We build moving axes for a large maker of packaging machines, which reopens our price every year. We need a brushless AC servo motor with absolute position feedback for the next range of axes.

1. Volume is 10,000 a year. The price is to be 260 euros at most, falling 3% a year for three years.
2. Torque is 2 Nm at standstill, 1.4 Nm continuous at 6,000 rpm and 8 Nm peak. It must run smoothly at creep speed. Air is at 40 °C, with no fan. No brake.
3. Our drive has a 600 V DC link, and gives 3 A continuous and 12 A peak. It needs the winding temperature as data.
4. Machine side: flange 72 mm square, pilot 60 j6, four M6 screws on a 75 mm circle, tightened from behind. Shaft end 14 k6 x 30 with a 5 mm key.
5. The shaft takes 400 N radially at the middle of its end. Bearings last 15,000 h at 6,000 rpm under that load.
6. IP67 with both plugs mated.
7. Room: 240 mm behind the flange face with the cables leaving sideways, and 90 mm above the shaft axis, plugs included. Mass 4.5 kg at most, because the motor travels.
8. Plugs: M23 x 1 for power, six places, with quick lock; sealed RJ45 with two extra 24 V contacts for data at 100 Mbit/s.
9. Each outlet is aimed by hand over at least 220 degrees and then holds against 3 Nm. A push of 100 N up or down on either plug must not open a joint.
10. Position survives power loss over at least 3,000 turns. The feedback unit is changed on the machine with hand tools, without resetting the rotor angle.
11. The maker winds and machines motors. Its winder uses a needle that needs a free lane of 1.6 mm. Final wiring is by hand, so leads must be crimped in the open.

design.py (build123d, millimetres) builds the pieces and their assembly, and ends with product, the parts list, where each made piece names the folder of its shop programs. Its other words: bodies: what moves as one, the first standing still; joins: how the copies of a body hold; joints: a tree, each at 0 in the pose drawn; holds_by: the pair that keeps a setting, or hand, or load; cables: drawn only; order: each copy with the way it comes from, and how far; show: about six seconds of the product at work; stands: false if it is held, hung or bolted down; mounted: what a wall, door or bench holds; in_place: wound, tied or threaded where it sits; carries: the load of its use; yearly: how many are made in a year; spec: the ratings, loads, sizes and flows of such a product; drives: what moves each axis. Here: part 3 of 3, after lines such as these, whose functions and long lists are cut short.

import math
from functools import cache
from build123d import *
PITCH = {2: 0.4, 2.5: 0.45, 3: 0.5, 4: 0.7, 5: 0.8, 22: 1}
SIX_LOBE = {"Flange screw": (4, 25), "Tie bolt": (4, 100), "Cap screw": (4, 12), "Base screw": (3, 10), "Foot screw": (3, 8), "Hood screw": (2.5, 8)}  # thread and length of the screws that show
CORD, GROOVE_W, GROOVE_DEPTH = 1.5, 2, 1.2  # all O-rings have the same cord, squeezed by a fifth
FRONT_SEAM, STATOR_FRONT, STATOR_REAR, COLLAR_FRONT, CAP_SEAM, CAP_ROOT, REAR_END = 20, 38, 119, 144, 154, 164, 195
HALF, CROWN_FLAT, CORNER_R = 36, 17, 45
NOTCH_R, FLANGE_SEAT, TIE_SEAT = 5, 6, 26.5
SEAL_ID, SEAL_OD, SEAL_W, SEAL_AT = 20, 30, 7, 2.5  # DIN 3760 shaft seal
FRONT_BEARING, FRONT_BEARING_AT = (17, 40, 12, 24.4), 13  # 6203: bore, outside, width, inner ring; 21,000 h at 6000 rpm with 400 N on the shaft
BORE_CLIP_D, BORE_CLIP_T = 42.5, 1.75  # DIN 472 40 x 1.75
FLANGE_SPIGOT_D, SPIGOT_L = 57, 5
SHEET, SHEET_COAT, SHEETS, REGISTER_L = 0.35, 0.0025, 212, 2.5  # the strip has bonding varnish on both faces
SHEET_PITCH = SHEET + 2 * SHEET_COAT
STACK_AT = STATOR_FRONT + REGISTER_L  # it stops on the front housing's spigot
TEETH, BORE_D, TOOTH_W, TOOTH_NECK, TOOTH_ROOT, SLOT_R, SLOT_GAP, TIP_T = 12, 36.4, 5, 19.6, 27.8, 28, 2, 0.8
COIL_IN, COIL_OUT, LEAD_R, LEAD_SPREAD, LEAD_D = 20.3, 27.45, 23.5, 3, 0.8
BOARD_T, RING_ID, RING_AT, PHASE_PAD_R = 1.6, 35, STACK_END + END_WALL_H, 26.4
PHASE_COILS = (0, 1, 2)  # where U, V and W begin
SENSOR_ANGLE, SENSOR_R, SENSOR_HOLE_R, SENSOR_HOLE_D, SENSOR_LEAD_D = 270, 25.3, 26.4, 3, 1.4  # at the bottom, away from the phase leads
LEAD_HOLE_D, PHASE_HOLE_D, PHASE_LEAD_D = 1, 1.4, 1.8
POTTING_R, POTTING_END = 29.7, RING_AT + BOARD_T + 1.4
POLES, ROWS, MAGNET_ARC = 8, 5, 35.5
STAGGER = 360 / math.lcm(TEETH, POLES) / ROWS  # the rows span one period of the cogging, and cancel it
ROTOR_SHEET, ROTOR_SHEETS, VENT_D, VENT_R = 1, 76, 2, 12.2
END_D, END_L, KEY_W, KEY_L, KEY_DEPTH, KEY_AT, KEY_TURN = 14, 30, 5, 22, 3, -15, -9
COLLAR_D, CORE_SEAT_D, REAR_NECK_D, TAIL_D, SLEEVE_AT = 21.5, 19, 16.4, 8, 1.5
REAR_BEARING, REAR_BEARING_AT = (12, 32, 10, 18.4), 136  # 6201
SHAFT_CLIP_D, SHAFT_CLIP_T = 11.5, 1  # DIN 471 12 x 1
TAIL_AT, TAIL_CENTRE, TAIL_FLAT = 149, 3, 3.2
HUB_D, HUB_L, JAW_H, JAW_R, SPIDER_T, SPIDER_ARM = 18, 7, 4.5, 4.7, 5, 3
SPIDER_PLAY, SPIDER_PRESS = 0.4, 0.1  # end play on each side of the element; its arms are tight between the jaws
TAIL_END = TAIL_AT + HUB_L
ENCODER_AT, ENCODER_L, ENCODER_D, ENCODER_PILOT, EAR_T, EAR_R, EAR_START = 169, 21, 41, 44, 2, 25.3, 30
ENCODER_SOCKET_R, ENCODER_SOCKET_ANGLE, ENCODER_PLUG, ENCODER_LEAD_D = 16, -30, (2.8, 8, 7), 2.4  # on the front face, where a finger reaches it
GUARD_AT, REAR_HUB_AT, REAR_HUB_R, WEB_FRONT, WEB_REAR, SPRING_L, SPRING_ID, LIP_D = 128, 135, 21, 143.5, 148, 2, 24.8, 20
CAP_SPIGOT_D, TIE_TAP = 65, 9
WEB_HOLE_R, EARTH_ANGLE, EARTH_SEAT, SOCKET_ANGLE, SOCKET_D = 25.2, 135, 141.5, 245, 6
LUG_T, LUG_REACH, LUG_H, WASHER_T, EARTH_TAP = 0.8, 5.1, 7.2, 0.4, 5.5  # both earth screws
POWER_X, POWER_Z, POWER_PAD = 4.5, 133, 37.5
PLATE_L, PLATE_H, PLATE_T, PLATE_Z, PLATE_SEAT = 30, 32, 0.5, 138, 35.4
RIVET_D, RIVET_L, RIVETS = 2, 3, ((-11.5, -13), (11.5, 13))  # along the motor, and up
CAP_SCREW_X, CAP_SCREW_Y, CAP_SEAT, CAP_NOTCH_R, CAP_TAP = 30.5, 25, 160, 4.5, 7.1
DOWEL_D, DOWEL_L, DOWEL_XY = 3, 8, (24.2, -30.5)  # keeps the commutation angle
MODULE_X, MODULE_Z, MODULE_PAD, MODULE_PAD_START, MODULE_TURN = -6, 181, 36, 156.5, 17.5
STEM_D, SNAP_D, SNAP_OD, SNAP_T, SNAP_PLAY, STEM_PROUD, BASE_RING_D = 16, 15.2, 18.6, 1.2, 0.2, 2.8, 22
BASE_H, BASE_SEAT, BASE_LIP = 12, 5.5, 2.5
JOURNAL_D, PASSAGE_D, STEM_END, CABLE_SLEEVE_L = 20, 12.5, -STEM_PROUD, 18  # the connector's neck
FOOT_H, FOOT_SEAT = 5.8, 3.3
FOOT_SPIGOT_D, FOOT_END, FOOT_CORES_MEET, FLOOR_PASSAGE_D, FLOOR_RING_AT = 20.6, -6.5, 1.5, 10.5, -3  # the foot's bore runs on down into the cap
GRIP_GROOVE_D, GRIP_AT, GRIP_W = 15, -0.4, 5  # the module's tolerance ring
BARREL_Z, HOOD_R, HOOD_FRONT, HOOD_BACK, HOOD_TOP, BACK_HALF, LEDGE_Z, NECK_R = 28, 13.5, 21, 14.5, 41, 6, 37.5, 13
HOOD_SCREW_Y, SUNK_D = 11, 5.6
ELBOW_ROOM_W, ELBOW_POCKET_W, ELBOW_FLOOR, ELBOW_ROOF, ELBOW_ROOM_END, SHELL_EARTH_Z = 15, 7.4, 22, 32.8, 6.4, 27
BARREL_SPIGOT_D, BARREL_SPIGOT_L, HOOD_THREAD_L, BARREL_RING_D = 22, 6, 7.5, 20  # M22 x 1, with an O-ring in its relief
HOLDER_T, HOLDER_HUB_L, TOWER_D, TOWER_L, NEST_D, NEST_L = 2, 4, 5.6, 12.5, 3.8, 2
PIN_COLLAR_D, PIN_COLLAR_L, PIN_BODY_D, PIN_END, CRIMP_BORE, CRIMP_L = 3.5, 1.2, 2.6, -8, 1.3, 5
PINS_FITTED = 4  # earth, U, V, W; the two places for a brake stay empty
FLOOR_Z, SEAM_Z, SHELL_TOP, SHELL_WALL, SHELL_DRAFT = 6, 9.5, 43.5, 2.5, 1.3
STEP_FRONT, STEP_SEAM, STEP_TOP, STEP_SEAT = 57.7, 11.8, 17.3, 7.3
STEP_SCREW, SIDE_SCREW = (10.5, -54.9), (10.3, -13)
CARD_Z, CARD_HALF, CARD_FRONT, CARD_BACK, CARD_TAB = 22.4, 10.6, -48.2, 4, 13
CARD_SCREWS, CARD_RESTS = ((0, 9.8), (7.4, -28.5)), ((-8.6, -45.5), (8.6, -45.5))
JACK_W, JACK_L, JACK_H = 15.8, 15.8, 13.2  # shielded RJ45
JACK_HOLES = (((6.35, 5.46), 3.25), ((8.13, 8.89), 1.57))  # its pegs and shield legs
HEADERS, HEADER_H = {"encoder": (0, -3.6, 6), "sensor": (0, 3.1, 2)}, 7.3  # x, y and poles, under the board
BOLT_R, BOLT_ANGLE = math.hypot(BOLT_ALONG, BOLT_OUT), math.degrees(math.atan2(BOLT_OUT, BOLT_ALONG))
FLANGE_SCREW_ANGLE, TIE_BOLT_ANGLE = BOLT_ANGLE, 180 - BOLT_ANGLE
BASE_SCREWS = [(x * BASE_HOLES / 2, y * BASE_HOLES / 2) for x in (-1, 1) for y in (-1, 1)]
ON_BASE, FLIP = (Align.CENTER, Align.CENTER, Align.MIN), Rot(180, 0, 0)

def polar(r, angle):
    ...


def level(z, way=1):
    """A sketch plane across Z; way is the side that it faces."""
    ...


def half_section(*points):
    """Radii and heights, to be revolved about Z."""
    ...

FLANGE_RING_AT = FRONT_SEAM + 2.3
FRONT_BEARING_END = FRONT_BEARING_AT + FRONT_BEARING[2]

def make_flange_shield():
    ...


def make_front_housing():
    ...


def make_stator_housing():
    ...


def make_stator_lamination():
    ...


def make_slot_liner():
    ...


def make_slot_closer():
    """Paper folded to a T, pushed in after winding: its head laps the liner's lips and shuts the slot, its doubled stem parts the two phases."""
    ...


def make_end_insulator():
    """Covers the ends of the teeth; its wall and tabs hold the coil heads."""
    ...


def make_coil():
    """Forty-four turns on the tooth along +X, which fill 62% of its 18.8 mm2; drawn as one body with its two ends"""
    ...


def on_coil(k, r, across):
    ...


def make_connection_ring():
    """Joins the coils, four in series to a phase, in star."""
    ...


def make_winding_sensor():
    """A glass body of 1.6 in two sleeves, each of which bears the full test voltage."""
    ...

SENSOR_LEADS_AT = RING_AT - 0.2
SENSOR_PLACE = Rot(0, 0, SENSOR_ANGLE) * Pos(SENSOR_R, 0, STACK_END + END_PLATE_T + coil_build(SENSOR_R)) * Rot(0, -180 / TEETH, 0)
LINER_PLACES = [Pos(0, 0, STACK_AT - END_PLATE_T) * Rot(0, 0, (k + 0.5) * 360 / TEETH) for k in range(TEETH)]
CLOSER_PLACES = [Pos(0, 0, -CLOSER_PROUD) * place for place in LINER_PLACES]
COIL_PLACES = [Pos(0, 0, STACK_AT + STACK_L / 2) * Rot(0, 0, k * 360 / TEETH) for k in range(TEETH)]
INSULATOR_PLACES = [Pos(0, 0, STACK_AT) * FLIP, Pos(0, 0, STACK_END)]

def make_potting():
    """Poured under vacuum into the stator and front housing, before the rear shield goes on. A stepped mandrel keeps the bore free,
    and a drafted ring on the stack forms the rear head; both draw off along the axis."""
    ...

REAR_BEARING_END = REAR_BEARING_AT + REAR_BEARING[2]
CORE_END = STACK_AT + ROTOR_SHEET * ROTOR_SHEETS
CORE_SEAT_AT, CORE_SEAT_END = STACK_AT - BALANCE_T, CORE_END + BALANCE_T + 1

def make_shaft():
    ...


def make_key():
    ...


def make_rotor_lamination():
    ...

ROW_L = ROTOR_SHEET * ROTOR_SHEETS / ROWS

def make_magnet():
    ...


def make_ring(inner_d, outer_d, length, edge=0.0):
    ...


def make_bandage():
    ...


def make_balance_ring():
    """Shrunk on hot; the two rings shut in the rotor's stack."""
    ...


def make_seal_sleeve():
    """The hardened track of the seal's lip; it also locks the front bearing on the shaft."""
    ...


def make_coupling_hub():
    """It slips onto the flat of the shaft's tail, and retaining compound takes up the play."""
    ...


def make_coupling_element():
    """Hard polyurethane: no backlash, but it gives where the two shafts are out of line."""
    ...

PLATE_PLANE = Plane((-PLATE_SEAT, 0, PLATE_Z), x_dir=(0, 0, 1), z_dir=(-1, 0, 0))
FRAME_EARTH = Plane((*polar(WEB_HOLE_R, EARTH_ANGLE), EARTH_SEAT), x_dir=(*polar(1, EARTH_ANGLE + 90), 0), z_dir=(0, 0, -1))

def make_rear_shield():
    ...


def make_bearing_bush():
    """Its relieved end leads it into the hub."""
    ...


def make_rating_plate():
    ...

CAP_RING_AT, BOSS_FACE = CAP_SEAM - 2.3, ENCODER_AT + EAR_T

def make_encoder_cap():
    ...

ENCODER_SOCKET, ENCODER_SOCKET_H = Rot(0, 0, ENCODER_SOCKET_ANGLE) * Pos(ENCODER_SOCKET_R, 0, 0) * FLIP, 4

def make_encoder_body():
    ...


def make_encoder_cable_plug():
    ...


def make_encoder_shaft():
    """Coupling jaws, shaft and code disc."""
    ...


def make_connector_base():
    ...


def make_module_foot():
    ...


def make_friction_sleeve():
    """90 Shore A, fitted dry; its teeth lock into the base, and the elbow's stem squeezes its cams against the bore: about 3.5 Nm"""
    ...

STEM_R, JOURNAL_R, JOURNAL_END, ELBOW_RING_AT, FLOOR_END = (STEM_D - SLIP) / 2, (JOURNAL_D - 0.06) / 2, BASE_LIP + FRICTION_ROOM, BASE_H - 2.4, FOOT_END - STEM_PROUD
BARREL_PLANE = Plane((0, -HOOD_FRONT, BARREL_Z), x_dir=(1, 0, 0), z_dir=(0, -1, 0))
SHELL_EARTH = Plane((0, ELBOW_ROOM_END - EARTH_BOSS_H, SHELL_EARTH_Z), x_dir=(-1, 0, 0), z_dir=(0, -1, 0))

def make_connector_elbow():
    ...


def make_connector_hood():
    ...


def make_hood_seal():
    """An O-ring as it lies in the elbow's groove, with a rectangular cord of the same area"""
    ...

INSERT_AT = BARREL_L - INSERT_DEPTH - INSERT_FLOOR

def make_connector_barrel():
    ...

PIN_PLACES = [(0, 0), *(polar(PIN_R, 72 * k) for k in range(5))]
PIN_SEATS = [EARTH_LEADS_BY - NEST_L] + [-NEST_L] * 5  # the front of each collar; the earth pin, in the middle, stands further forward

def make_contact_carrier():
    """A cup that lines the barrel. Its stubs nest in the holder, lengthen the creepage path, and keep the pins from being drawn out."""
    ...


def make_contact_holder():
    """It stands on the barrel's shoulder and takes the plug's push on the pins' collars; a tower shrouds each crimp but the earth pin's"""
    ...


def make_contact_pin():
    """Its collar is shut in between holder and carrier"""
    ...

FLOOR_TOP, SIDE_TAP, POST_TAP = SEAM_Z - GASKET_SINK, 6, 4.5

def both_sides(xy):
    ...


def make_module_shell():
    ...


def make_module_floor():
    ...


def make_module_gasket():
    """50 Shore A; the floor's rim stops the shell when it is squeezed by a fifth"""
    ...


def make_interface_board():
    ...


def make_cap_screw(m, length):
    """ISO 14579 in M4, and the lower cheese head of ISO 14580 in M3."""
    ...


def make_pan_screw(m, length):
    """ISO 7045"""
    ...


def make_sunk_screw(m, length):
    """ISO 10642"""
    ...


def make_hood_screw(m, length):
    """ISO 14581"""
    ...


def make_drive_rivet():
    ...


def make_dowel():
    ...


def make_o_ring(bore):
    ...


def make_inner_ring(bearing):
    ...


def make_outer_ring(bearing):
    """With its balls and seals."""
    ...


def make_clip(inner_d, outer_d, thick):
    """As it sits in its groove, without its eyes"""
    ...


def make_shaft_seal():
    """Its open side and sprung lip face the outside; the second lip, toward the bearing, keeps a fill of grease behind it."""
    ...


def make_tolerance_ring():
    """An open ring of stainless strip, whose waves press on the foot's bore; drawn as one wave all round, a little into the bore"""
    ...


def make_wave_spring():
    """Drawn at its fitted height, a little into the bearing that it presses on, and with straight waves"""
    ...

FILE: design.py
def make_earth_lug(bore=2.3):
    """DIN 46234; its crimp barrel is bent up beside the screw's head."""
    with BuildPart() as p:
        with BuildSketch():
            Circle(3)
            Rectangle(LUG_REACH + 1.5, 2.4, align=(Align.MIN, Align.CENTER))
            Circle(1.6, mode=Mode.SUBTRACT)
        extrude(amount=LUG_T)
        with BuildSketch(level(LUG_T)):
            with Locations((LUG_REACH, 0)):
                Circle(bore / 2 + LUG_T)
                Circle(bore / 2, mode=Mode.SUBTRACT)
        extrude(amount=LUG_H - LUG_T)
    return p.part


def make_bonding_lug():
    return make_earth_lug(1.6)


def make_lock_washer():
    """DIN 6798 A 3.2, pressed flat."""
    return make_ring(3.2, 6, WASHER_T)


def make_cable_sleeve():
    """Lines the connector's neck, so that the leads don't chafe."""
    r, top = PASSAGE_D / 2, CABLE_SLEEVE_L
    with BuildPart() as p:
        revolve(half_section((r - 1.4, -1), (r + 1.2, -1), (r + 1.2, 0), (r + 0.35, 0), (r + 0.05, top - 0.7), (r - 0.5, top), (r - 1.4, top)), Axis.Z)
    return p.part


def make_sensor_socket():
    with BuildPart() as p:
        revolve(half_section((0, -5), (SOCKET_D / 2 - 0.05, -5), (SOCKET_D / 2 - 0.05, 0), (SOCKET_D / 2 + 0.6, 0), (SOCKET_D / 2 + 0.6, 1.5), (0, 1.5)), Axis.Z)
        Box(4, 2.4, 6, mode=Mode.SUBTRACT)
    return p.part


def make_sensor_plug():
    with BuildPart() as p:
        Box(4, 2.4, 4.2, align=(Align.CENTER, Align.CENTER, Align.MAX))
        Box(5, 3.4, 5, align=ON_BASE)
    return p.part


def make_data_socket():
    """RJ45 with two more contacts for 24 V, beside the latch; its mouth faces -Y."""
    with BuildPart() as p:
        Box(JACK_W, JACK_L, JACK_H, align=(Align.CENTER, Align.MIN, Align.MIN))
        with Locations(*both_sides(JACK_HOLES[0][0])):
            Cylinder(JACK_HOLES[0][1] / 2 - 0.05, 3, align=(Align.CENTER, Align.CENTER, Align.MAX))
        with Locations((0, 0, 2.2)):
            Box(11.9, JACK_L - 3, 7, align=(Align.CENTER, Align.MIN, Align.MIN), mode=Mode.SUBTRACT)
            Box(6.2, JACK_L - 3, 8.6, align=(Align.CENTER, Align.MIN, Align.MIN), mode=Mode.SUBTRACT)
            Box(4.1, JACK_L - 3, 9.8, align=(Align.CENTER, Align.MIN, Align.MIN), mode=Mode.SUBTRACT)
        with Locations(*both_sides((4.6, 3))), Locations((0, 0, 8.9)):
            Box(1.2, JACK_L - 8, 0.3, align=(Align.CENTER, Align.MIN, Align.MIN))
    return p.part


def make_header(poles):
    """A JST GH socket with its latched plug in it."""
    with BuildPart() as p:
        Box(1.25 * poles + 3.25, 4.25, 4.05, align=ON_BASE)
        Box(1.25 * poles + 1.25, 4.15, HEADER_H, align=ON_BASE)
    return p.part


# ================================================================ Assembly
MOTOR = Location((0, 0, HALF)) * Location(Plane.YZ)
ROTOR = MOTOR * Rot(0, 0, KEY_TURN)
POWER = Location((POWER_Z, POWER_X, HALF + POWER_PAD))
BARREL = POWER * BARREL_PLANE.location
FOOT = Location((MODULE_Z, MODULE_X, HALF + MODULE_PAD))
MODULE = FOOT * Rot(0, 0, MODULE_TURN)
EARTH_POINTS = [MOTOR * FRAME_EARTH.location, POWER * SHELL_EARTH.location]

if __name__ == "__main__":
    stator_lamination, rotor_lamination, slot_liner, coil, magnet = make_stator_lamination(), make_rotor_lamination(), make_slot_liner(), make_coil(), make_magnet()
    flange_screw, tie_bolt, cap_screw, base_screw, foot_screw = (make_cap_screw(*SIX_LOBE[name]) for name in ("Flange screw", "Tie bolt", "Cap screw", "Base screw", "Foot screw"))
    short_screw, step_screw, board_screw, sunk_screw = make_pan_screw(3, 8), make_pan_screw(2.5, 10), make_pan_screw(2, 5), make_sunk_screw(2.5, 8)
    balance_ring, rivet, snap_ring = make_balance_ring(), make_drive_rivet(), make_clip(SNAP_D, SNAP_OD, SNAP_T)
    base_ring = make_o_ring(BASE_RING_D)
    assembly = Compound(children=[
        MOTOR * make_flange_shield(),  # Flange shield-1
        MOTOR * make_front_housing(),  # Front housing-1
        MOTOR * make_stator_housing(),  # Stator housing-1
        MOTOR * make_rear_shield(),  # Rear shield-1
        MOTOR * make_encoder_cap(),  # Encoder cap-1
        *[MOTOR * Pos(*polar(BOLT_R, FLANGE_SCREW_ANGLE + 90 * k), FLANGE_SEAT) * FLIP * flange_screw for k in range(4)],  # Flange screw
        *[MOTOR * Pos(*polar(BOLT_R, TIE_BOLT_ANGLE + 90 * k), TIE_SEAT) * FLIP * tie_bolt for k in range(4)],  # Tie bolt
        *[MOTOR * Pos(x * CAP_SCREW_X, y * CAP_SCREW_Y, CAP_SEAT) * cap_screw for x in (-1, 1) for y in (-1, 1)],  # Cap screw
        MOTOR * Pos(*DOWEL_XY, CAP_SEAM - DOWEL_L / 2 - 0.5) * make_dowel(),  # Cap dowel-1
        MOTOR * Pos(0, 0, FLANGE_RING_AT) * make_o_ring(FLANGE_SPIGOT_D - 2 * CORD),  # Flange O-ring-1
        MOTOR * Pos(0, 0, CAP_RING_AT) * make_o_ring(CAP_SPIGOT_D - 2 * CORD),  # Cap O-ring-1
        MOTOR * PLATE_PLANE.location * make_rating_plate(),  # Rating plate-1
        *[MOTOR * PLATE_PLANE.location * Pos(*xy, PLATE_T) * rivet for xy in RIVETS],  # Drive rivet
        *[MOTOR * Pos(0, 0, STACK_AT + SHEET_COAT + SHEET_PITCH * k) * stator_lamination for k in range(SHEETS)],  # Stator lamination
        *[MOTOR * place * slot_liner for place in LINER_PLACES],  # Slot liner
        *[MOTOR * place * make_slot_closer() for place in CLOSER_PLACES],  # Slot closer
        *[MOTOR * place * make_end_insulator() for place in INSULATOR_PLACES],  # End insulator
        *[MOTOR * place * coil for place in COIL_PLACES],  # Coil
        MOTOR * SENSOR_PLACE * make_winding_sensor(),  # Winding sensor-1
        MOTOR * Pos(0, 0, RING_AT) * make_connection_ring(),  # Connection ring-1
        MOTOR * make_potting(),  # Potting-1
        EARTH_POINTS[0] * make_earth_lug(),  # Earth lug-1
        EARTH_POINTS[1] * make_bonding_lug(),  # Bonding lug-1
        *[place * Pos(0, 0, LUG_T) * make_lock_washer() for place in EARTH_POINTS],  # Lock washer
        *[place * Pos(0, 0, LUG_T + WASHER_T) * make_pan_screw(3, 6) for place in EARTH_POINTS],  # Earth screw
        MOTOR * Pos(*polar(WEB_HOLE_R, SOCKET_ANGLE), WEB_REAR) * make_sensor_socket(),  # Sensor socket-1
        MOTOR * Pos(*polar(WEB_HOLE_R, SOCKET_ANGLE), WEB_REAR + 1.5) * make_sensor_plug(),  # Sensor plug-1
        ROTOR * make_shaft(),  # Shaft-1
        ROTOR * Pos(0, END_D / 2 - KEY_DEPTH, KEY_AT) * make_key(),  # Key-1
        *[ROTOR * Pos(0, 0, STACK_AT + ROTOR_SHEET * k) * rotor_lamination for k in range(ROTOR_SHEETS)],  # Rotor lamination
        *[ROTOR * Pos(0, 0, STACK_AT + ROW_L * row) * Rot(0, 0, k * 360 / POLES + STAGGER * (row - 2) - MAGNET_ARC / 2) * magnet for row in range(ROWS) for k in range(POLES)],  # Magnet
        ROTOR * Pos(0, 0, STACK_AT) * make_bandage(),  # Rotor bandage-1
        *[ROTOR * Pos(0, 0, z) * balance_ring for z in (CORE_SEAT_AT, CORE_END)],  # Balance ring
        ROTOR * Pos(0, 0, SLEEVE_AT) * make_seal_sleeve(),  # Seal sleeve-1
        MOTOR * Pos(0, 0, SEAL_AT) * make_shaft_seal(),  # Shaft seal-1
        ROTOR * Pos(0, 0, FRONT_BEARING_AT) * make_inner_ring(FRONT_BEARING),  # Front bearing inner ring-1
        MOTOR * Pos(0, 0, FRONT_BEARING_AT) * make_outer_ring(FRONT_BEARING),  # Front bearing outer ring-1
        MOTOR * Pos(0, 0, FRONT_BEARING_END) * make_clip(FRONT_BEARING[1] - 5, BORE_CLIP_D, BORE_CLIP_T),  # Bore circlip-1
        ROTOR * Pos(0, 0, REAR_BEARING_AT) * make_inner_ring(REAR_BEARING),  # Rear bearing inner ring-1
        MOTOR * Pos(0, 0, REAR_BEARING_AT) * make_outer_ring(REAR_BEARING),  # Rear bearing outer ring-1
        ROTOR * Pos(0, 0, REAR_BEARING_END) * make_clip(SHAFT_CLIP_D, SHAFT_CLIP_D + 4.2, SHAFT_CLIP_T),  # Shaft circlip-1
        MOTOR * Pos(0, 0, REAR_HUB_AT) * make_bearing_bush(),  # Bearing bush-1
        MOTOR * Pos(0, 0, REAR_BEARING_END) * make_wave_spring(),  # Wave spring-1
        ROTOR * Pos(0, 0, TAIL_AT) * make_coupling_hub(),  # Coupling hub-1
        ROTOR * Pos(0, 0, TAIL_END + SPIDER_PLAY + SPIDER_T / 2) * make_coupling_element(),  # Coupling element-1
        ROTOR * Pos(0, 0, ENCODER_AT) * make_encoder_shaft(),  # Encoder shaft-1
        MOTOR * Pos(0, 0, ENCODER_AT) * make_encoder_body(),  # Encoder body-1
        *[MOTOR * Pos(*polar(EAR_R, EAR_START + 120 * k), ENCODER_AT) * FLIP * short_screw for k in range(3)],  # Encoder screw
        MOTOR * Pos(0, 0, ENCODER_AT) * ENCODER_SOCKET * make_encoder_cable_plug(),  # Encoder cable plug-1
        POWER * make_connector_base(),  # Connector base-1
        *[POWER * Pos(*xy, BASE_SEAT) * base_screw for xy in BASE_SCREWS],  # Base screw
        POWER * Pos(0, 0, BASE_LIP) * make_friction_sleeve(),  # Friction sleeve-1
        POWER * make_connector_elbow(),  # Connector elbow-1
        POWER * Pos(0, (GROOVE_DEPTH - CORD) * math.sqrt(2), 0) * make_hood_seal(),  # Hood seal-1
        POWER * make_connector_hood(),  # Connector hood-1
        POWER * Pos(0, HOOD_SCREW_Y, HOOD_TOP) * make_hood_screw(*SIX_LOBE["Hood screw"]),  # Hood screw-1
        BARREL * make_connector_barrel(),  # Connector barrel-1
        BARREL * Pos(0, 0, -GROOVE_W / 2) * make_o_ring(BARREL_RING_D),  # Barrel O-ring-1
        BARREL * Pos(0, 0, INSERT_AT) * make_contact_holder(),  # Contact holder-1
        BARREL * Pos(0, 0, INSERT_AT) * make_contact_carrier(),  # Contact carrier-1
        *[BARREL * Pos(*PIN_PLACES[k], INSERT_AT + PIN_SEATS[k]) * make_contact_pin() for k in range(PINS_FITTED)],  # Contact pin
        *[place * Pos(0, 0, GROOVE_DEPTH / 2) * base_ring for place in (POWER, FOOT)],  # Pad O-ring
        POWER * Pos(0, 0, ELBOW_RING_AT) * make_o_ring(JOURNAL_D - 2 * CORD),  # Swivel O-ring-1
        MODULE * Pos(0, 0, FLOOR_RING_AT) * make_o_ring(STEM_D - 2 * CORD),  # Module O-ring-1
        MODULE * Pos(0, 0, GRIP_AT) * make_tolerance_ring(),  # Tolerance ring-1
        *[place * Pos(0, 0, z - SNAP_T - 0.05) * snap_ring for place, z in ((POWER, 0), (MODULE, FOOT_END))],  # Snap ring
        POWER * Pos(0, 0, STEM_END) * make_cable_sleeve(),  # Cable sleeve-1
        FOOT * make_module_foot(),  # Module foot-1
        *[FOOT * Pos(*xy, FOOT_SEAT) * foot_screw for xy in BASE_SCREWS],  # Foot screw
        MODULE * make_module_floor(),  # Module floor-1
        MODULE * Pos(0, 0, FLOOR_TOP) * make_module_gasket(),  # Module gasket-1
        MODULE * make_module_shell(),  # Module shell-1
        *[MODULE * Pos(*xy, STEP_SEAT) * FLIP * step_screw for xy in both_sides(STEP_SCREW)],  # Module front screw
        *[MODULE * Pos(*xy, FLOOR_Z) * FLIP * sunk_screw for xy in both_sides(SIDE_SCREW)],  # Module side screw
        MODULE * Pos(0, 0, CARD_Z) * make_interface_board(),  # Interface board-1
        *[MODULE * Pos(*xy, CARD_Z + BOARD_T) * board_screw for xy in CARD_SCREWS],  # Board screw
        MODULE * Pos(0, CARD_FRONT, CARD_Z + BOARD_T) * make_data_socket(),  # Data socket-1
        MODULE * Pos(*HEADERS["encoder"][:2], CARD_Z) * FLIP * make_header(HEADERS["encoder"][2]),  # Encoder plug-1
        MODULE * Pos(*HEADERS["sensor"][:2], CARD_Z) * FLIP * make_header(HEADERS["sensor"][2]),  # Sensor header-1
    ])


def copies(name, count, first=1):
    return [f"{name}-{k}" for k in range(first, first + count)]


def made(name, material, finish, **more):
    return {name: {"folder": name.lower().replace(" ", "_"), "material": material, "finish": finish, **more}}


def bought(name, article, **more):
    return {name: {"bought": article, **more}}


def thread(male, m, start, end):
    return {"male": male, "d": m, "pitch": PITCH[m], "from": start, "to": end}


def six_lobe_screw(name, standard, grams, shank_at=0):
    m, length = SIX_LOBE[name]
    return bought(name, f"six-lobe screw {standard} M{m}x{length}", material="alloy steel 42CrMo4", finish=PAINT, grams=grams, threads=[thread(True, m, [0, 0, shank_at], [0, 0, -length])])


def motor_point(x, y, z):
    return [round(z, 2), round(x, 2), round(HALF + y, 2)]


def way(place, x, y, z):
    """A direction of a placed piece, in the product."""
    return [round(v, 4) for v in (place * Pos(x, y, z)).position - place.position]


def spot(place, x, y, z):
    return [round(v, 2) for v in (place * Pos(x, y, z)).position]


PAINT, FRONT, REAR, UP, DOWN = "#74767b paint", [-1, 0, 0], [1, 0, 0], [0, 0, 1], [0, 0, -1]
ENCODER = "optical absolute encoder, 22 bit, 4096 turns, 5 V 0.6 W"
OUTLET, INWARD = way(BARREL, 0, 0, 1), way(BARREL, 0, 0, -1)
STATOR_STACK, ROTOR_STACK, MAGNETS, COILS, LINERS = copies("Stator lamination", SHEETS), copies("Rotor lamination", ROTOR_SHEETS), copies("Magnet", ROWS * POLES), copies("Coil", TEETH), copies("Slot liner", TEETH)
PINS, CLOSERS = copies("Contact pin", PINS_FITTED), copies("Slot closer", TEETH)
POWER_RANGE, MODULE_RANGE = (-240, 35), (-48, 198)  # each swivel turns until it meets the other outlet


def put(names, side, travel, **more):
    return {"put": [names] if isinstance(names, str) else names, "from": side, "travel": travel, **more}


def wire(d, colour, *points):
    return {"d": d, "finish": f"{colour} plastic", "through": [list(point) for point in points]}


def round_hub(r, angle, z, onward=0, rearward=0):
    """A point of a lead in the motor; onward is 1 where it runs anticlockwise."""
    return "frame", motor_point(*polar(r, angle), z), way(MOTOR, *polar(onward, angle + 90), rearward)


def up_the_neck(lane):
    return ("frame", spot(POWER, *lane, STEM_END - 1), UP), ("connector", spot(POWER, *lane, ELBOW_FLOOR - 3), UP)


def crimp(pin):
    """Through the holder into a pin's cup."""
    return [("connector", spot(BARREL, *PIN_PLACES[pin], INSERT_AT + z), OUTLET) for z in (-TOWER_L, PIN_SEATS[pin] + PIN_END)]


# Each lead has a loop of 40 or more round the rear hub: drawn out, its end stands clear of the barrel to be crimped, and the loop takes the swivel's twist
LOOP_FRONT, LOOP_MIDDLE, LOOP_REAR = POTTING_END + 3, (POTTING_END + WEB_FRONT) / 2, WEB_FRONT - 2.5


def phase_lead(colour, coil, r, lane, pin):
    """From the connection ring, in a hairpin at radius r, and up its lane in the neck to a pin."""
    x, y = on_coil(coil, PHASE_PAD_R, LEAD_SPREAD)
    angle = math.degrees(math.atan2(y, x))
    hairpin = [round_hub(r, angle - 16, LOOP_FRONT + 2, -1), round_hub(r, angle - 42, LOOP_FRONT, -1), round_hub(r, angle - 55, LOOP_MIDDLE, 0, 1), round_hub(r, angle - 42, LOOP_REAR, 1), round_hub(r, 50, LOOP_REAR - 1, 1)]
    return wire(PHASE_LEAD_D, colour, ("frame", motor_point(x, y, RING_AT + BOARD_T), REAR), *hairpin, *up_the_neck(lane), *crimp(pin))


def earth_lead(r, lane, *end):
    """From the lug in the rear shield, once round a loop at radius r, and up its lane in the neck."""
    loop = [round_hub(r - 1, 128, LOOP_FRONT - 1, -1), round_hub(r - 1, 113, LOOP_FRONT, -1), round_hub(r - 1, 100, LOOP_MIDDLE, 0, 1), round_hub(r, 113, LOOP_REAR, 1), round_hub(r + 1, 126, LOOP_MIDDLE, 0, -1),
            round_hub(r + 1, 113, LOOP_FRONT, -1), round_hub(r + 1, 101, LOOP_FRONT + 0.5, -1)]
    return wire(PHASE_LEAD_D, "green", ("frame", spot(EARTH_POINTS[0], LUG_REACH, 0, LUG_H), FRONT), *loop, *up_the_neck(lane), *end)


def sensor_lead(aside):
    """One of two double-insulated cores, from the sensor round a loop to the socket in the web, on the side away from the phase leads."""
    loop = [(SENSOR_HOLE_R, 0, SENSOR_LEADS_AT, 0, 1), (SENSOR_HOLE_R + 0.5, 0, LOOP_MIDDLE, 0, 1), (26, 13, LOOP_REAR, 1), (24.5, 26, LOOP_MIDDLE, 0, -1), (23.5, 13, LOOP_FRONT, -1), (23.5, -10, LOOP_FRONT, -1)]
    socket = [round_hub(WEB_HOLE_R + aside, SOCKET_ANGLE, z, 0, 1) for z in (LOOP_MIDDLE + 1, WEB_REAR - 5)]
    return wire(SENSOR_LEAD_D, "white", *[round_hub(r + aside, SENSOR_ANGLE + angle, *rest) for r, angle, *rest in loop], *socket)


def up_to_board(header, lane, aside=0.0):
    """Rearward over the encoder, and up its lane in the module's neck."""
    x, y, _ = HEADERS[header]
    return [("frame", motor_point(MODULE_X + lane[1], ENCODER_PILOT / 2 + 1.5, MODULE_Z + lane[0] - 7.5), REAR), ("frame", spot(FOOT, *lane, FLOOR_END + 4), UP), ("module", spot(MODULE, x + aside, y, CARD_Z - HEADER_H), UP)]


def sensor_core(colour, aside):
    """From the plug on the web, half round the cap: long enough to plug in with the cap held 40 off."""
    r = WEB_HOLE_R + aside
    bow = [round_hub(r, SOCKET_ANGLE, WEB_REAR + 6.5, 0, 1), *[round_hub(r, angle, CAP_SEAT + 1, -1) for angle in (SOCKET_ANGLE - 16, 180, 135)]]
    return wire(1, colour, *bow, *up_to_board("sensor", (-1, -2.2 - aside), -aside))


def encoder_lead():
    """Six cores; its bow lets it be plugged in from the cap's mouth, and takes the module's twist."""
    bow = [round_hub(ENCODER_SOCKET_R, ENCODER_SOCKET_ANGLE, ENCODER_AT - ENCODER_PLUG[2], 0, -1), round_hub(17, 2, CAP_SEAM - 0.5, 1), round_hub(23, 65, CAP_SEAM + 4, 1)]
    return wire(ENCODER_LEAD_D, "black", *bow, *up_to_board("encoder", (1, 1.8)))


product = {
    "name": "Servo motor, 2 Nm, with absolute encoder",
    "yearly": 10000,
    "pieces": {
        **made("Flange shield", "aluminium A380", PAINT),
        **made("Front housing", "aluminium A380", PAINT),
        **made("Stator housing", "aluminium 6063-T6", PAINT),
        **made("Rear shield", "aluminium A380", PAINT),
        **made("Encoder cap", "aluminium A380", PAINT),
        **made("Rating plate", "aluminium 5052-H32", "black paint"),
        **made("Stator lamination", "electrical steel M270-35A", "steel"),  # EN 10106, insulated on both faces
        **made("Rotor lamination", "steel DC01", "steel"),  # it turns with the field and carries a steady flux, so plain sheet does
        **made("End insulator", "PPS-GF40", "#d9cdb0 plastic"),
        **made("Connection ring", "FR4", "green"),
        **made("Shaft", "alloy steel 42CrMo4", "steel"),
        **made("Balance ring", "brass C360", "brass"),
        **made("Seal sleeve", "stainless steel 420", "steel"),
        **made("Bearing bush", "bearing steel 100Cr6", "steel"),
        **made("Coupling hub", "sintered steel", "blackened steel"),
        **made("Coupling element", "TPU", "black plastic"),  # 98 Shore A, a grade for 120 C
        **made("Connector base", "zinc", PAINT),
        **made("Connector elbow", "zinc", PAINT),
        **made("Connector hood", "zinc", PAINT, threads=[thread(False, BARREL_SPIGOT_D, *([0, depth - HOOD_FRONT, BARREL_Z] for depth in (GROOVE_W, HOOD_THREAD_L)))]),
        **made("Connector barrel", "brass C360", "nickel", threads=[thread(True, BARREL_SPIGOT_D, [0, 0, -GROOVE_W], [0, 0, -BARREL_SPIGOT_L])]),
        **made("Contact carrier", "PA6-GF30 V0", "#a8321e plastic"),
        **made("Contact holder", "PA6-GF30 V0", "#a8321e plastic"),
        **made("Contact pin", "brass C360", "gold"),
        **made("Friction sleeve", "rubber FKM", "black rubber"),
        **made("Module foot", "zinc", PAINT),
        **made("Module floor", "zinc", PAINT),
        **made("Module shell", "zinc", PAINT),
        **made("Module gasket", "rubber NBR", "black rubber"),
        **made("Interface board", "FR4", "green"),
        **bought("Coil", "enamelled copper wire 0.53 mm grade 2 class H, coil of 44 turns, impregnated", material="copper", finish="copper", grams=18.6),  # the wire is bought, and wound on its tooth by a needle
        **bought("Slot liner", "aramid-polyester slot paper 0.25, class F, creased", material="PET", finish="white plastic", grams=0.6),  # PET stands for the laminate
        **bought("Slot closer", "aramid-polyester slot paper 0.3, class F, folded to a T", material="PET", finish="white plastic", grams=0.5),
        **bought("Magnet", "NdFeB arc magnet N38UH", material="steel", finish="nickel", grams=2.85),
        **bought("Rotor bandage", "filament-wound glass-epoxy tube 35.6 x 0.3", material="PA6-GF30", finish="#c9c58f plastic", grams=4),  # PA6-GF30 stands for glass-epoxy
        **bought("Potting", "potting resin, alumina-filled epoxy, 2.25 g/cm3, class F", material="bakelite", finish="#7a3b1e plastic", grams=97),
        **bought("Winding sensor", "temperature sensor KTY84-130, double-sleeved, reinforced insulation 4 kV", material="PA6", finish="white plastic", grams=0.06),  # PA6 stands for glass and PTFE
        **bought("Encoder body", ENCODER, material="aluminium 6061-T6", finish="aluminium", grams=85),
        **bought("Encoder shaft", ENCODER, material="stainless steel 303", finish="steel", grams=27),
        **bought("Encoder cable plug", "cable plug, 6 poles, keyed, 30 V 1 A", material="PA6", finish="black plastic", grams=0.2),
        # both bearings are shielded and greased for life, with C3 play
        **bought("Front bearing inner ring", "BEARING 6203"),
        **bought("Front bearing outer ring", "BEARING 6203"),
        **bought("Rear bearing inner ring", "BEARING 6201"),
        **bought("Rear bearing outer ring", "BEARING 6201"),
        **bought("Shaft seal", "radial shaft seal DIN 3760 AS 20x30x7 FKM, greased between its lips", material="rubber FKM", finish="#2b211c rubber", grams=5),
        **bought("Wave spring", "wave spring washer 24.8 x 31.6 x 0.4, free height 3.8, 90 N at 2", material="spring steel", finish="blackened steel", grams=1, flexible=True),
        **bought("Bore circlip", "circlip DIN 472 40x1.75", material="spring steel", finish="blackened steel", grams=4.7, flexible=True),
        **bought("Shaft circlip", "circlip DIN 471 12x1", material="spring steel", finish="blackened steel", grams=0.5, flexible=True),
        **bought("Snap ring", "snap ring circlip SW 16", material="spring steel", finish="blackened steel", grams=0.8, flexible=True),
        **bought("Tolerance ring", "tolerance ring 15 x 16 x 5, stainless, slips at 4 Nm", material="stainless spring steel 301", finish="steel", grams=0.4, flexible=True),
        **bought("Key", "parallel key DIN 6885 A 5x5x22", material="steel C45", finish="steel", grams=4),
        # the M4 are class 12.9; every screw but the two for earth has a locking patch
        **six_lobe_screw("Flange screw", "ISO 14579", 3.1),
        **six_lobe_screw("Tie bolt", "ISO 14579", 10.4),
        **six_lobe_screw("Cap screw", "ISO 14579", 2),
        **six_lobe_screw("Base screw", "ISO 14580", 0.85),
        **six_lobe_screw("Foot screw", "ISO 14580", 0.75),
        **six_lobe_screw("Hood screw", "ISO 14581", 0.35, (SIX_LOBE["Hood screw"][0] - SUNK_D) / 2),
        **bought("Earth screw", "ISO7045 M3x6"),
        **bought("Lock washer", "serrated lock washer DIN 6798 A 3.2", material="spring steel", finish="zinc steel", grams=0.05),
        **bought("Encoder screw", "ISO7045 M3x8"),
        **bought("Module side screw", "ISO10642 M2.5x8", finish=PAINT),
        **bought("Module front screw", "ISO7045 M2.5x10", finish=PAINT),
        **bought("Board screw", "ISO7045 M2x5"),
        **bought("Cap dowel", "ISO2338 3x8"),
        **bought("Drive rivet", "round-head grooved pin ISO 8746 2x3", material="stainless steel 304", finish="steel", grams=0.15),
        **bought("Flange O-ring", "ORING 54x1.5", material="rubber FKM"),
        **bought("Cap O-ring", "ORING 62x1.5", material="rubber FKM"),
        **bought("Pad O-ring", "ORING 22x1.5", material="rubber FKM"),
        **bought("Swivel O-ring", "ORING 17x1.5", material="rubber FKM"),
        **bought("Module O-ring", "ORING 13x1.5", material="rubber FKM"),
        **bought("Barrel O-ring", "ORING 20x1.5", material="rubber FKM"),
        **bought("Hood seal", "O-ring 23 x 1.5 FKM", material="rubber FKM", finish="black rubber", grams=0.25),
        **bought("Cable sleeve", "cable sleeve grommet, silicone, 9.7 x 13.2 x 19", material="silicone", finish="black rubber", grams=1.2),
        **bought("Earth lug", "ring terminal DIN 46234 3-2.5, bent 90 degrees", material="copper", finish="tin", grams=0.6),  # two leads of 0.75 mm2 in one crimp

        **bought("Bonding lug", "ring terminal DIN 46234 3-1, bent 90 degrees", material="copper", finish="tin", grams=0.5),  # one lead of 0.75 mm2
        **bought("Sensor socket", "panel socket, 2 poles, keyed, 600 V 1 A", material="PA6", finish="black plastic", grams=0.5),
        **bought("Sensor plug", "cable plug, 2 poles, keyed, 600 V 1 A", material="PA6", finish="white plastic", grams=0.3),
        **bought("Data socket", "RJ45 jack, shielded, 8 + 2 contacts", material="PBT-GF30", finish="nickel", grams=4),
        **bought("Encoder plug", "connector JST GH, 6 poles, socket with latched plug", material="PA6", finish="white plastic", grams=0.4),
        **bought("Sensor header", "connector JST GH, 2 poles, socket with latched plug", material="PA6", finish="white plastic", grams=0.2),
    },
    "bodies": {
        "frame": [],
        "rotor": ["Shaft-1", "Key-1", *ROTOR_STACK, *MAGNETS, "Rotor bandage-1", *copies("Balance ring", 2), "Seal sleeve-1", "Front bearing inner ring-1", "Rear bearing inner ring-1", "Shaft circlip-1",
                  "Coupling hub-1", "Coupling element-1", "Encoder shaft-1"],
        "connector": ["Connector elbow-1", "Connector hood-1", "Hood seal-1", "Hood screw-1", "Connector barrel-1", "Barrel O-ring-1", "Contact holder-1", "Contact carrier-1", *PINS, "Swivel O-ring-1", "Snap ring-1",
                      "Cable sleeve-1", "Bonding lug-1", "Lock washer-2", "Earth screw-2"],
        "module": ["Module floor-1", "Module shell-1", "Module gasket-1", *copies("Module front screw", 2), *copies("Module side screw", 2), "Interface board-1", *copies("Board screw", 2),
                   "Data socket-1", "Encoder plug-1", "Sensor header-1", "Module O-ring-1", "Tolerance ring-1", "Snap ring-2"],
    },
    "joins": [
        # the die drops the sheets into a stacking tube, and each stack is bonded as one block; resin holds the winding, and sealant closes the housing's ends
        # every sheet is bonded to its housing or shaft, and every magnet to the bandage, but only some are listed
        *[[a, b, "glue"] for stack in (STATOR_STACK, ROTOR_STACK) for a, b in zip(stack, stack[1:])],
        *[[sheet, "Stator housing-1", "glue"] for sheet in STATOR_STACK[::15]],
        *[[sheet, "Shaft-1", "glue"] for sheet in ROTOR_STACK[::15]],
        *[[liner, coil, "glue"] for liner, coil in zip(LINERS, COILS)],
        *[[closer, "Potting-1", "glue"] for closer in CLOSERS],
        ["End insulator-1", STATOR_STACK[0], "glue"],
        ["End insulator-2", STATOR_STACK[-1], "glue"],
        *[[coil, "End insulator-2", "glue"] for coil in COILS],
        *[[coil, "Connection ring-1", "solder"] for coil in COILS],
        ["Winding sensor-1", COILS[SENSOR_ANGLE * TEETH // 360], "glue"],
        *[["Potting-1", piece, "glue"] for piece in ("Front housing-1", "End insulator-1", "End insulator-2")],
        ["Front housing-1", "Stator housing-1", "glue"],
        ["Rear shield-1", "Stator housing-1", "glue"],
        *[[magnet, ROTOR_STACK[k // POLES * ROTOR_SHEETS // ROWS + 7], "glue"] for k, magnet in enumerate(MAGNETS)],
        *[["Rotor bandage-1", magnet, "glue"] for magnet in MAGNETS[::POLES]],
        *[[ring, "Shaft-1", "press"] for ring in ("Balance ring-1", "Balance ring-2", "Seal sleeve-1", "Front bearing inner ring-1", "Rear bearing inner ring-1", "Key-1")],
        ["Coupling hub-1", "Shaft-1", "glue"],
        *[[ring, "Flange shield-1", "press"] for ring in ("Shaft seal-1", "Front bearing outer ring-1")],
        *[[pin, "Rear shield-1", "press"] for pin in ("Bearing bush-1", "Cap dowel-1", "Drive rivet-1", "Drive rivet-2")],  # the rivets grip by raised grooves that aren't drawn
        ["Sensor socket-1", "Rear shield-1", "glue"],
        *[[plug, socket, "press"] for plug, socket in (("Sensor plug-1", "Sensor socket-1"), ("Encoder cable plug-1", "Encoder body-1"))],  # plugged in, and held by their contacts and a friction latch
        ["Cable sleeve-1", "Connector elbow-1", "press"],
        ["Connector barrel-1", "Connector hood-1", "glue"],  # its thread is locked, so that the plug's nut can't undo it
        *[[piece, "Connector barrel-1", "glue"] for piece in ("Contact holder-1", "Contact carrier-1")],
        *[[socket, "Interface board-1", "solder"] for socket in ("Data socket-1", "Encoder plug-1", "Sensor header-1")],
    ],
    "joints": [
        {"name": "shaft", "type": "hinge", "on": "frame", "moves": "rotor", "at": [0, 0, HALF], "axis": REAR},
        {"name": "connector swivel", "type": "hinge", "on": "frame", "moves": "connector", "at": spot(POWER, 0, 0, BASE_H), "axis": UP, "range": POWER_RANGE, "holds_by": ["Friction sleeve-1", "Connector elbow-1"]},
        {"name": "module swivel", "type": "hinge", "on": "frame", "moves": "module", "at": spot(FOOT, 0, 0, FOOT_H), "axis": UP, "range": MODULE_RANGE, "holds_by": ["Tolerance ring-1", "Module foot-1"]},
    ],
    "drives": [{"joint": "shaft", "by": ["Coil-1", "Magnet-1"], "rated": 2, "peak": 8, "speed": 6000 * 360 // 60, "brake": False}],  # 2 Nm at standstill, 1.4 Nm at full speed
    # Rails, all from the drive in its cabinet, which also has the fuses and current limits, and gives the stop and safe torque off:
    #   U, V, W: 600 V link, 2.7 A at standstill, 12 A peak; M23 pins, three leads of 0.75 mm2, connection ring, four coils to a phase in star (2.4 ohms, 49 V per 1000 rpm)
    #   PE: the middle pin, 0.75 mm2 to a ring terminal in the rear shield, and from the same crimp back to one in the elbow; both lie on bare spot faces; the two places for a brake stay empty
    #   24 V, 0.15 A: the socket's contacts A and B to the interface board, which makes 5 V, 0.3 A for the encoder and 3.3 V, 0.3 A for itself
    #   encoder: six cores (5 V, 0 V, clock pair, data pair) from the board's RS-422 transceiver, past a TVS array at the plug
    #   winding sensor: two cores through the plug in the rear shield's web to the board's analogue input
    #   screen: from the socket's shell through the board's middle screw to the module's floor
    "cables": [
        phase_lead("black", PHASE_COILS[0], 25.8, (3.2, 0.2), 1),
        phase_lead("brown", PHASE_COILS[1], 23.4, (-1.5, 1.6), 3),
        phase_lead("grey", PHASE_COILS[2], 28.2, (1.3, 1.6), 2),
        earth_lead(23.3, (-2, -0.9), *crimp(0)),
        earth_lead(27.4, (1.8, -2.6), ("connector", spot(POWER, 0, -4.5, ELBOW_FLOOR + 1), way(POWER, -0.7, -0.6, 0.4)), ("connector", spot(EARTH_POINTS[1], LUG_REACH, 0, LUG_H), way(EARTH_POINTS[1], 0, 0, -1))),
        *[sensor_lead(side * SENSOR_LEAD_D / 2) for side in (-1, 1)],
        sensor_core("red", -0.6),
        sensor_core("blue", 0.6),
        encoder_lead(),
    ],
    "order": [
        *[put(sheet, REAR, 5) for sheet in STATOR_STACK],
        put(LINERS, REAR, 85),
        put("End insulator-1", FRONT, 10),
        put("End insulator-2", REAR, 10),
        *[{"put": [coil], "in_place": "wound"} for coil in COILS],
        put(CLOSERS, REAR, 95),
        put("Winding sensor-1", REAR, 10),
        put("Connection ring-1", REAR, 10),
        put("Stator housing-1", FRONT, 95),
        put("Front housing-1", FRONT, 20),
        {"put": ["Potting-1"], "in_place": "poured"},
        {"group": "rear shield", "steps": [
            put("Rear shield-1", UP, 50),
            put("Bearing bush-1", FRONT, 35),
            put("Cap dowel-1", REAR, 10),
            put("Rating plate-1", OUTLET, 10),
            put(copies("Drive rivet", 2), OUTLET, 10),
            *[put(piece, FRONT, 35) for piece in ("Earth lug-1", "Lock washer-1", "Earth screw-1")],
        ]},
        put("@rear shield", REAR, 20),  # the power leads come out of the pad's open hole, and the sensor's through the web
        put(copies("Tie bolt", 4), FRONT, 110),
        put("Sensor socket-1", REAR, 15),
        put("Wave spring-1", FRONT, 135),
        {"group": "rotor", "steps": [
            put("Shaft-1", UP, 20),
            put("Balance ring-1", REAR, 125),
            *[put(sheet, REAR, 120 - k) for k, sheet in enumerate(ROTOR_STACK)],
            *[put(MAGNETS[row * POLES:(row + 1) * POLES], REAR, 80 - 15 * row) for row in range(ROWS)],
            put("Rotor bandage-1", REAR, 120),
            put("Balance ring-2", REAR, 45),
            {"group": "flange", "steps": [put("Flange shield-1", UP, 20), put(["Front bearing inner ring-1", "Front bearing outer ring-1"], REAR, 20), put("Bore circlip-1", REAR, 10), put("Flange O-ring-1", REAR, 10)]},
            put("@flange", FRONT, 65),
            put("Seal sleeve-1", FRONT, 50),
            put(["Rear bearing inner ring-1", "Rear bearing outer ring-1"], REAR, 25),
            put("Shaft circlip-1", REAR, 15),
            put("Coupling hub-1", REAR, 10),
        ]},
        put("@rotor", FRONT, 150),
        put(copies("Flange screw", 4), FRONT, 35),
        put("Shaft seal-1", FRONT, 45),
        put("Key-1", way(ROTOR, 0, 1, 0), 10),
        {"group": "swivel", "steps": [
            put("Connector base-1", UP, 20),
            put("Friction sleeve-1", UP, 15),
            put(copies("Base screw", 4), UP, 15),  # captive under the elbow, and driven past it on the pad
            {"group": "elbow", "steps": [put("Connector elbow-1", UP, 20), put("Swivel O-ring-1", DOWN, 15), put("Hood seal-1", OUTLET, 30)]},
            put("@elbow", UP, 20),
            put("Snap ring-1", DOWN, 10),
            put("Cable sleeve-1", DOWN, 25),
            put("Pad O-ring-1", DOWN, 10),
        ]},
        put("@swivel", UP, 20),
        *[put(piece, OUTLET, 35) for piece in ("Bonding lug-1", "Lock washer-2", "Earth screw-2")],
        {"group": "hood", "steps": [put("Connector barrel-1", UP, 20), put("Barrel O-ring-1", INWARD, 10), put("Connector hood-1", INWARD, 10)]},
        put("@hood", OUTLET, 30),
        put("Hood screw-1", UP, 12),
        # the leads are drawn out of the barrel's mouth and through the holder, and crimped in the open
        {"group": "insert", "steps": [put("Contact holder-1", UP, 20), put(PINS, OUTLET, 15), put("Contact carrier-1", OUTLET, 20)]},
        put("@insert", OUTLET, 30),
        put("Sensor plug-1", REAR, 12),
        {"group": "encoder unit", "steps": [
            put("Encoder cap-1", UP, 20),
            put("Cap O-ring-1", FRONT, 10),
            {"group": "module", "steps": [
                put("Module floor-1", UP, 20),
                put("Module gasket-1", UP, 20),
                {"group": "board", "steps": [put("Interface board-1", UP, 10), put("Data socket-1", UP, 10), put(["Encoder plug-1", "Sensor header-1"], DOWN, 10)]},
                put("@board", UP, 15),
                put(copies("Board screw", 2), UP, 10),
                put("Module shell-1", UP, 35),
                put(copies("Module front screw", 2) + copies("Module side screw", 2), DOWN, 15),
                put("Tolerance ring-1", DOWN, 20),
                put("Module O-ring-1", DOWN, 15),
                put("Module foot-1", DOWN, 20),
                put("Snap ring-2", DOWN, 10),
                put("Pad O-ring-2", DOWN, 15),
            ]},
            put("@module", UP, 20),
            put(copies("Foot screw", 4), UP, 45),  # two at a time, down the flutes of the nose, with the module turned square and then half round
            {"group": "encoder", "steps": [put(["Encoder body-1", "Encoder shaft-1"], UP, 20), put("Coupling element-1", FRONT, 10)]},
            put("@encoder", FRONT, 50),
            put(copies("Encoder screw", 3), FRONT, 35),
            put("Encoder cable plug-1", FRONT, 25),
        ]},
        put("@encoder unit", REAR, 30),
        put(copies("Cap screw", 4), REAR, 50),
    ],
    "show": [
        {"move": {"shaft": 1080}, "seconds": 2},
        {"move": {"connector swivel": -180, "shaft": 720}, "seconds": 1.2},
        {"move": {"module swivel": 120, "shaft": 1080}, "seconds": 1.2},
        {"move": {"module swivel": 0, "connector swivel": 0, "shaft": 0}, "seconds": 2},
    ],
    "carries": [{"on": ["Shaft-1"], "newtons": 400}],
    "stands": False,
    "mounted": ["Flange shield-1"],
    # IP67 holds with both plugs mated
    "spec": {"grams": 3904, "ip": 67, "volts": 400, "watts": 880, "mates": [["Flange shield-1", "PCD 75"], ["Connector barrel-1", "M23x1"]], "loads": [{"joint": "shaft", "newton_metres": 8}]},
}
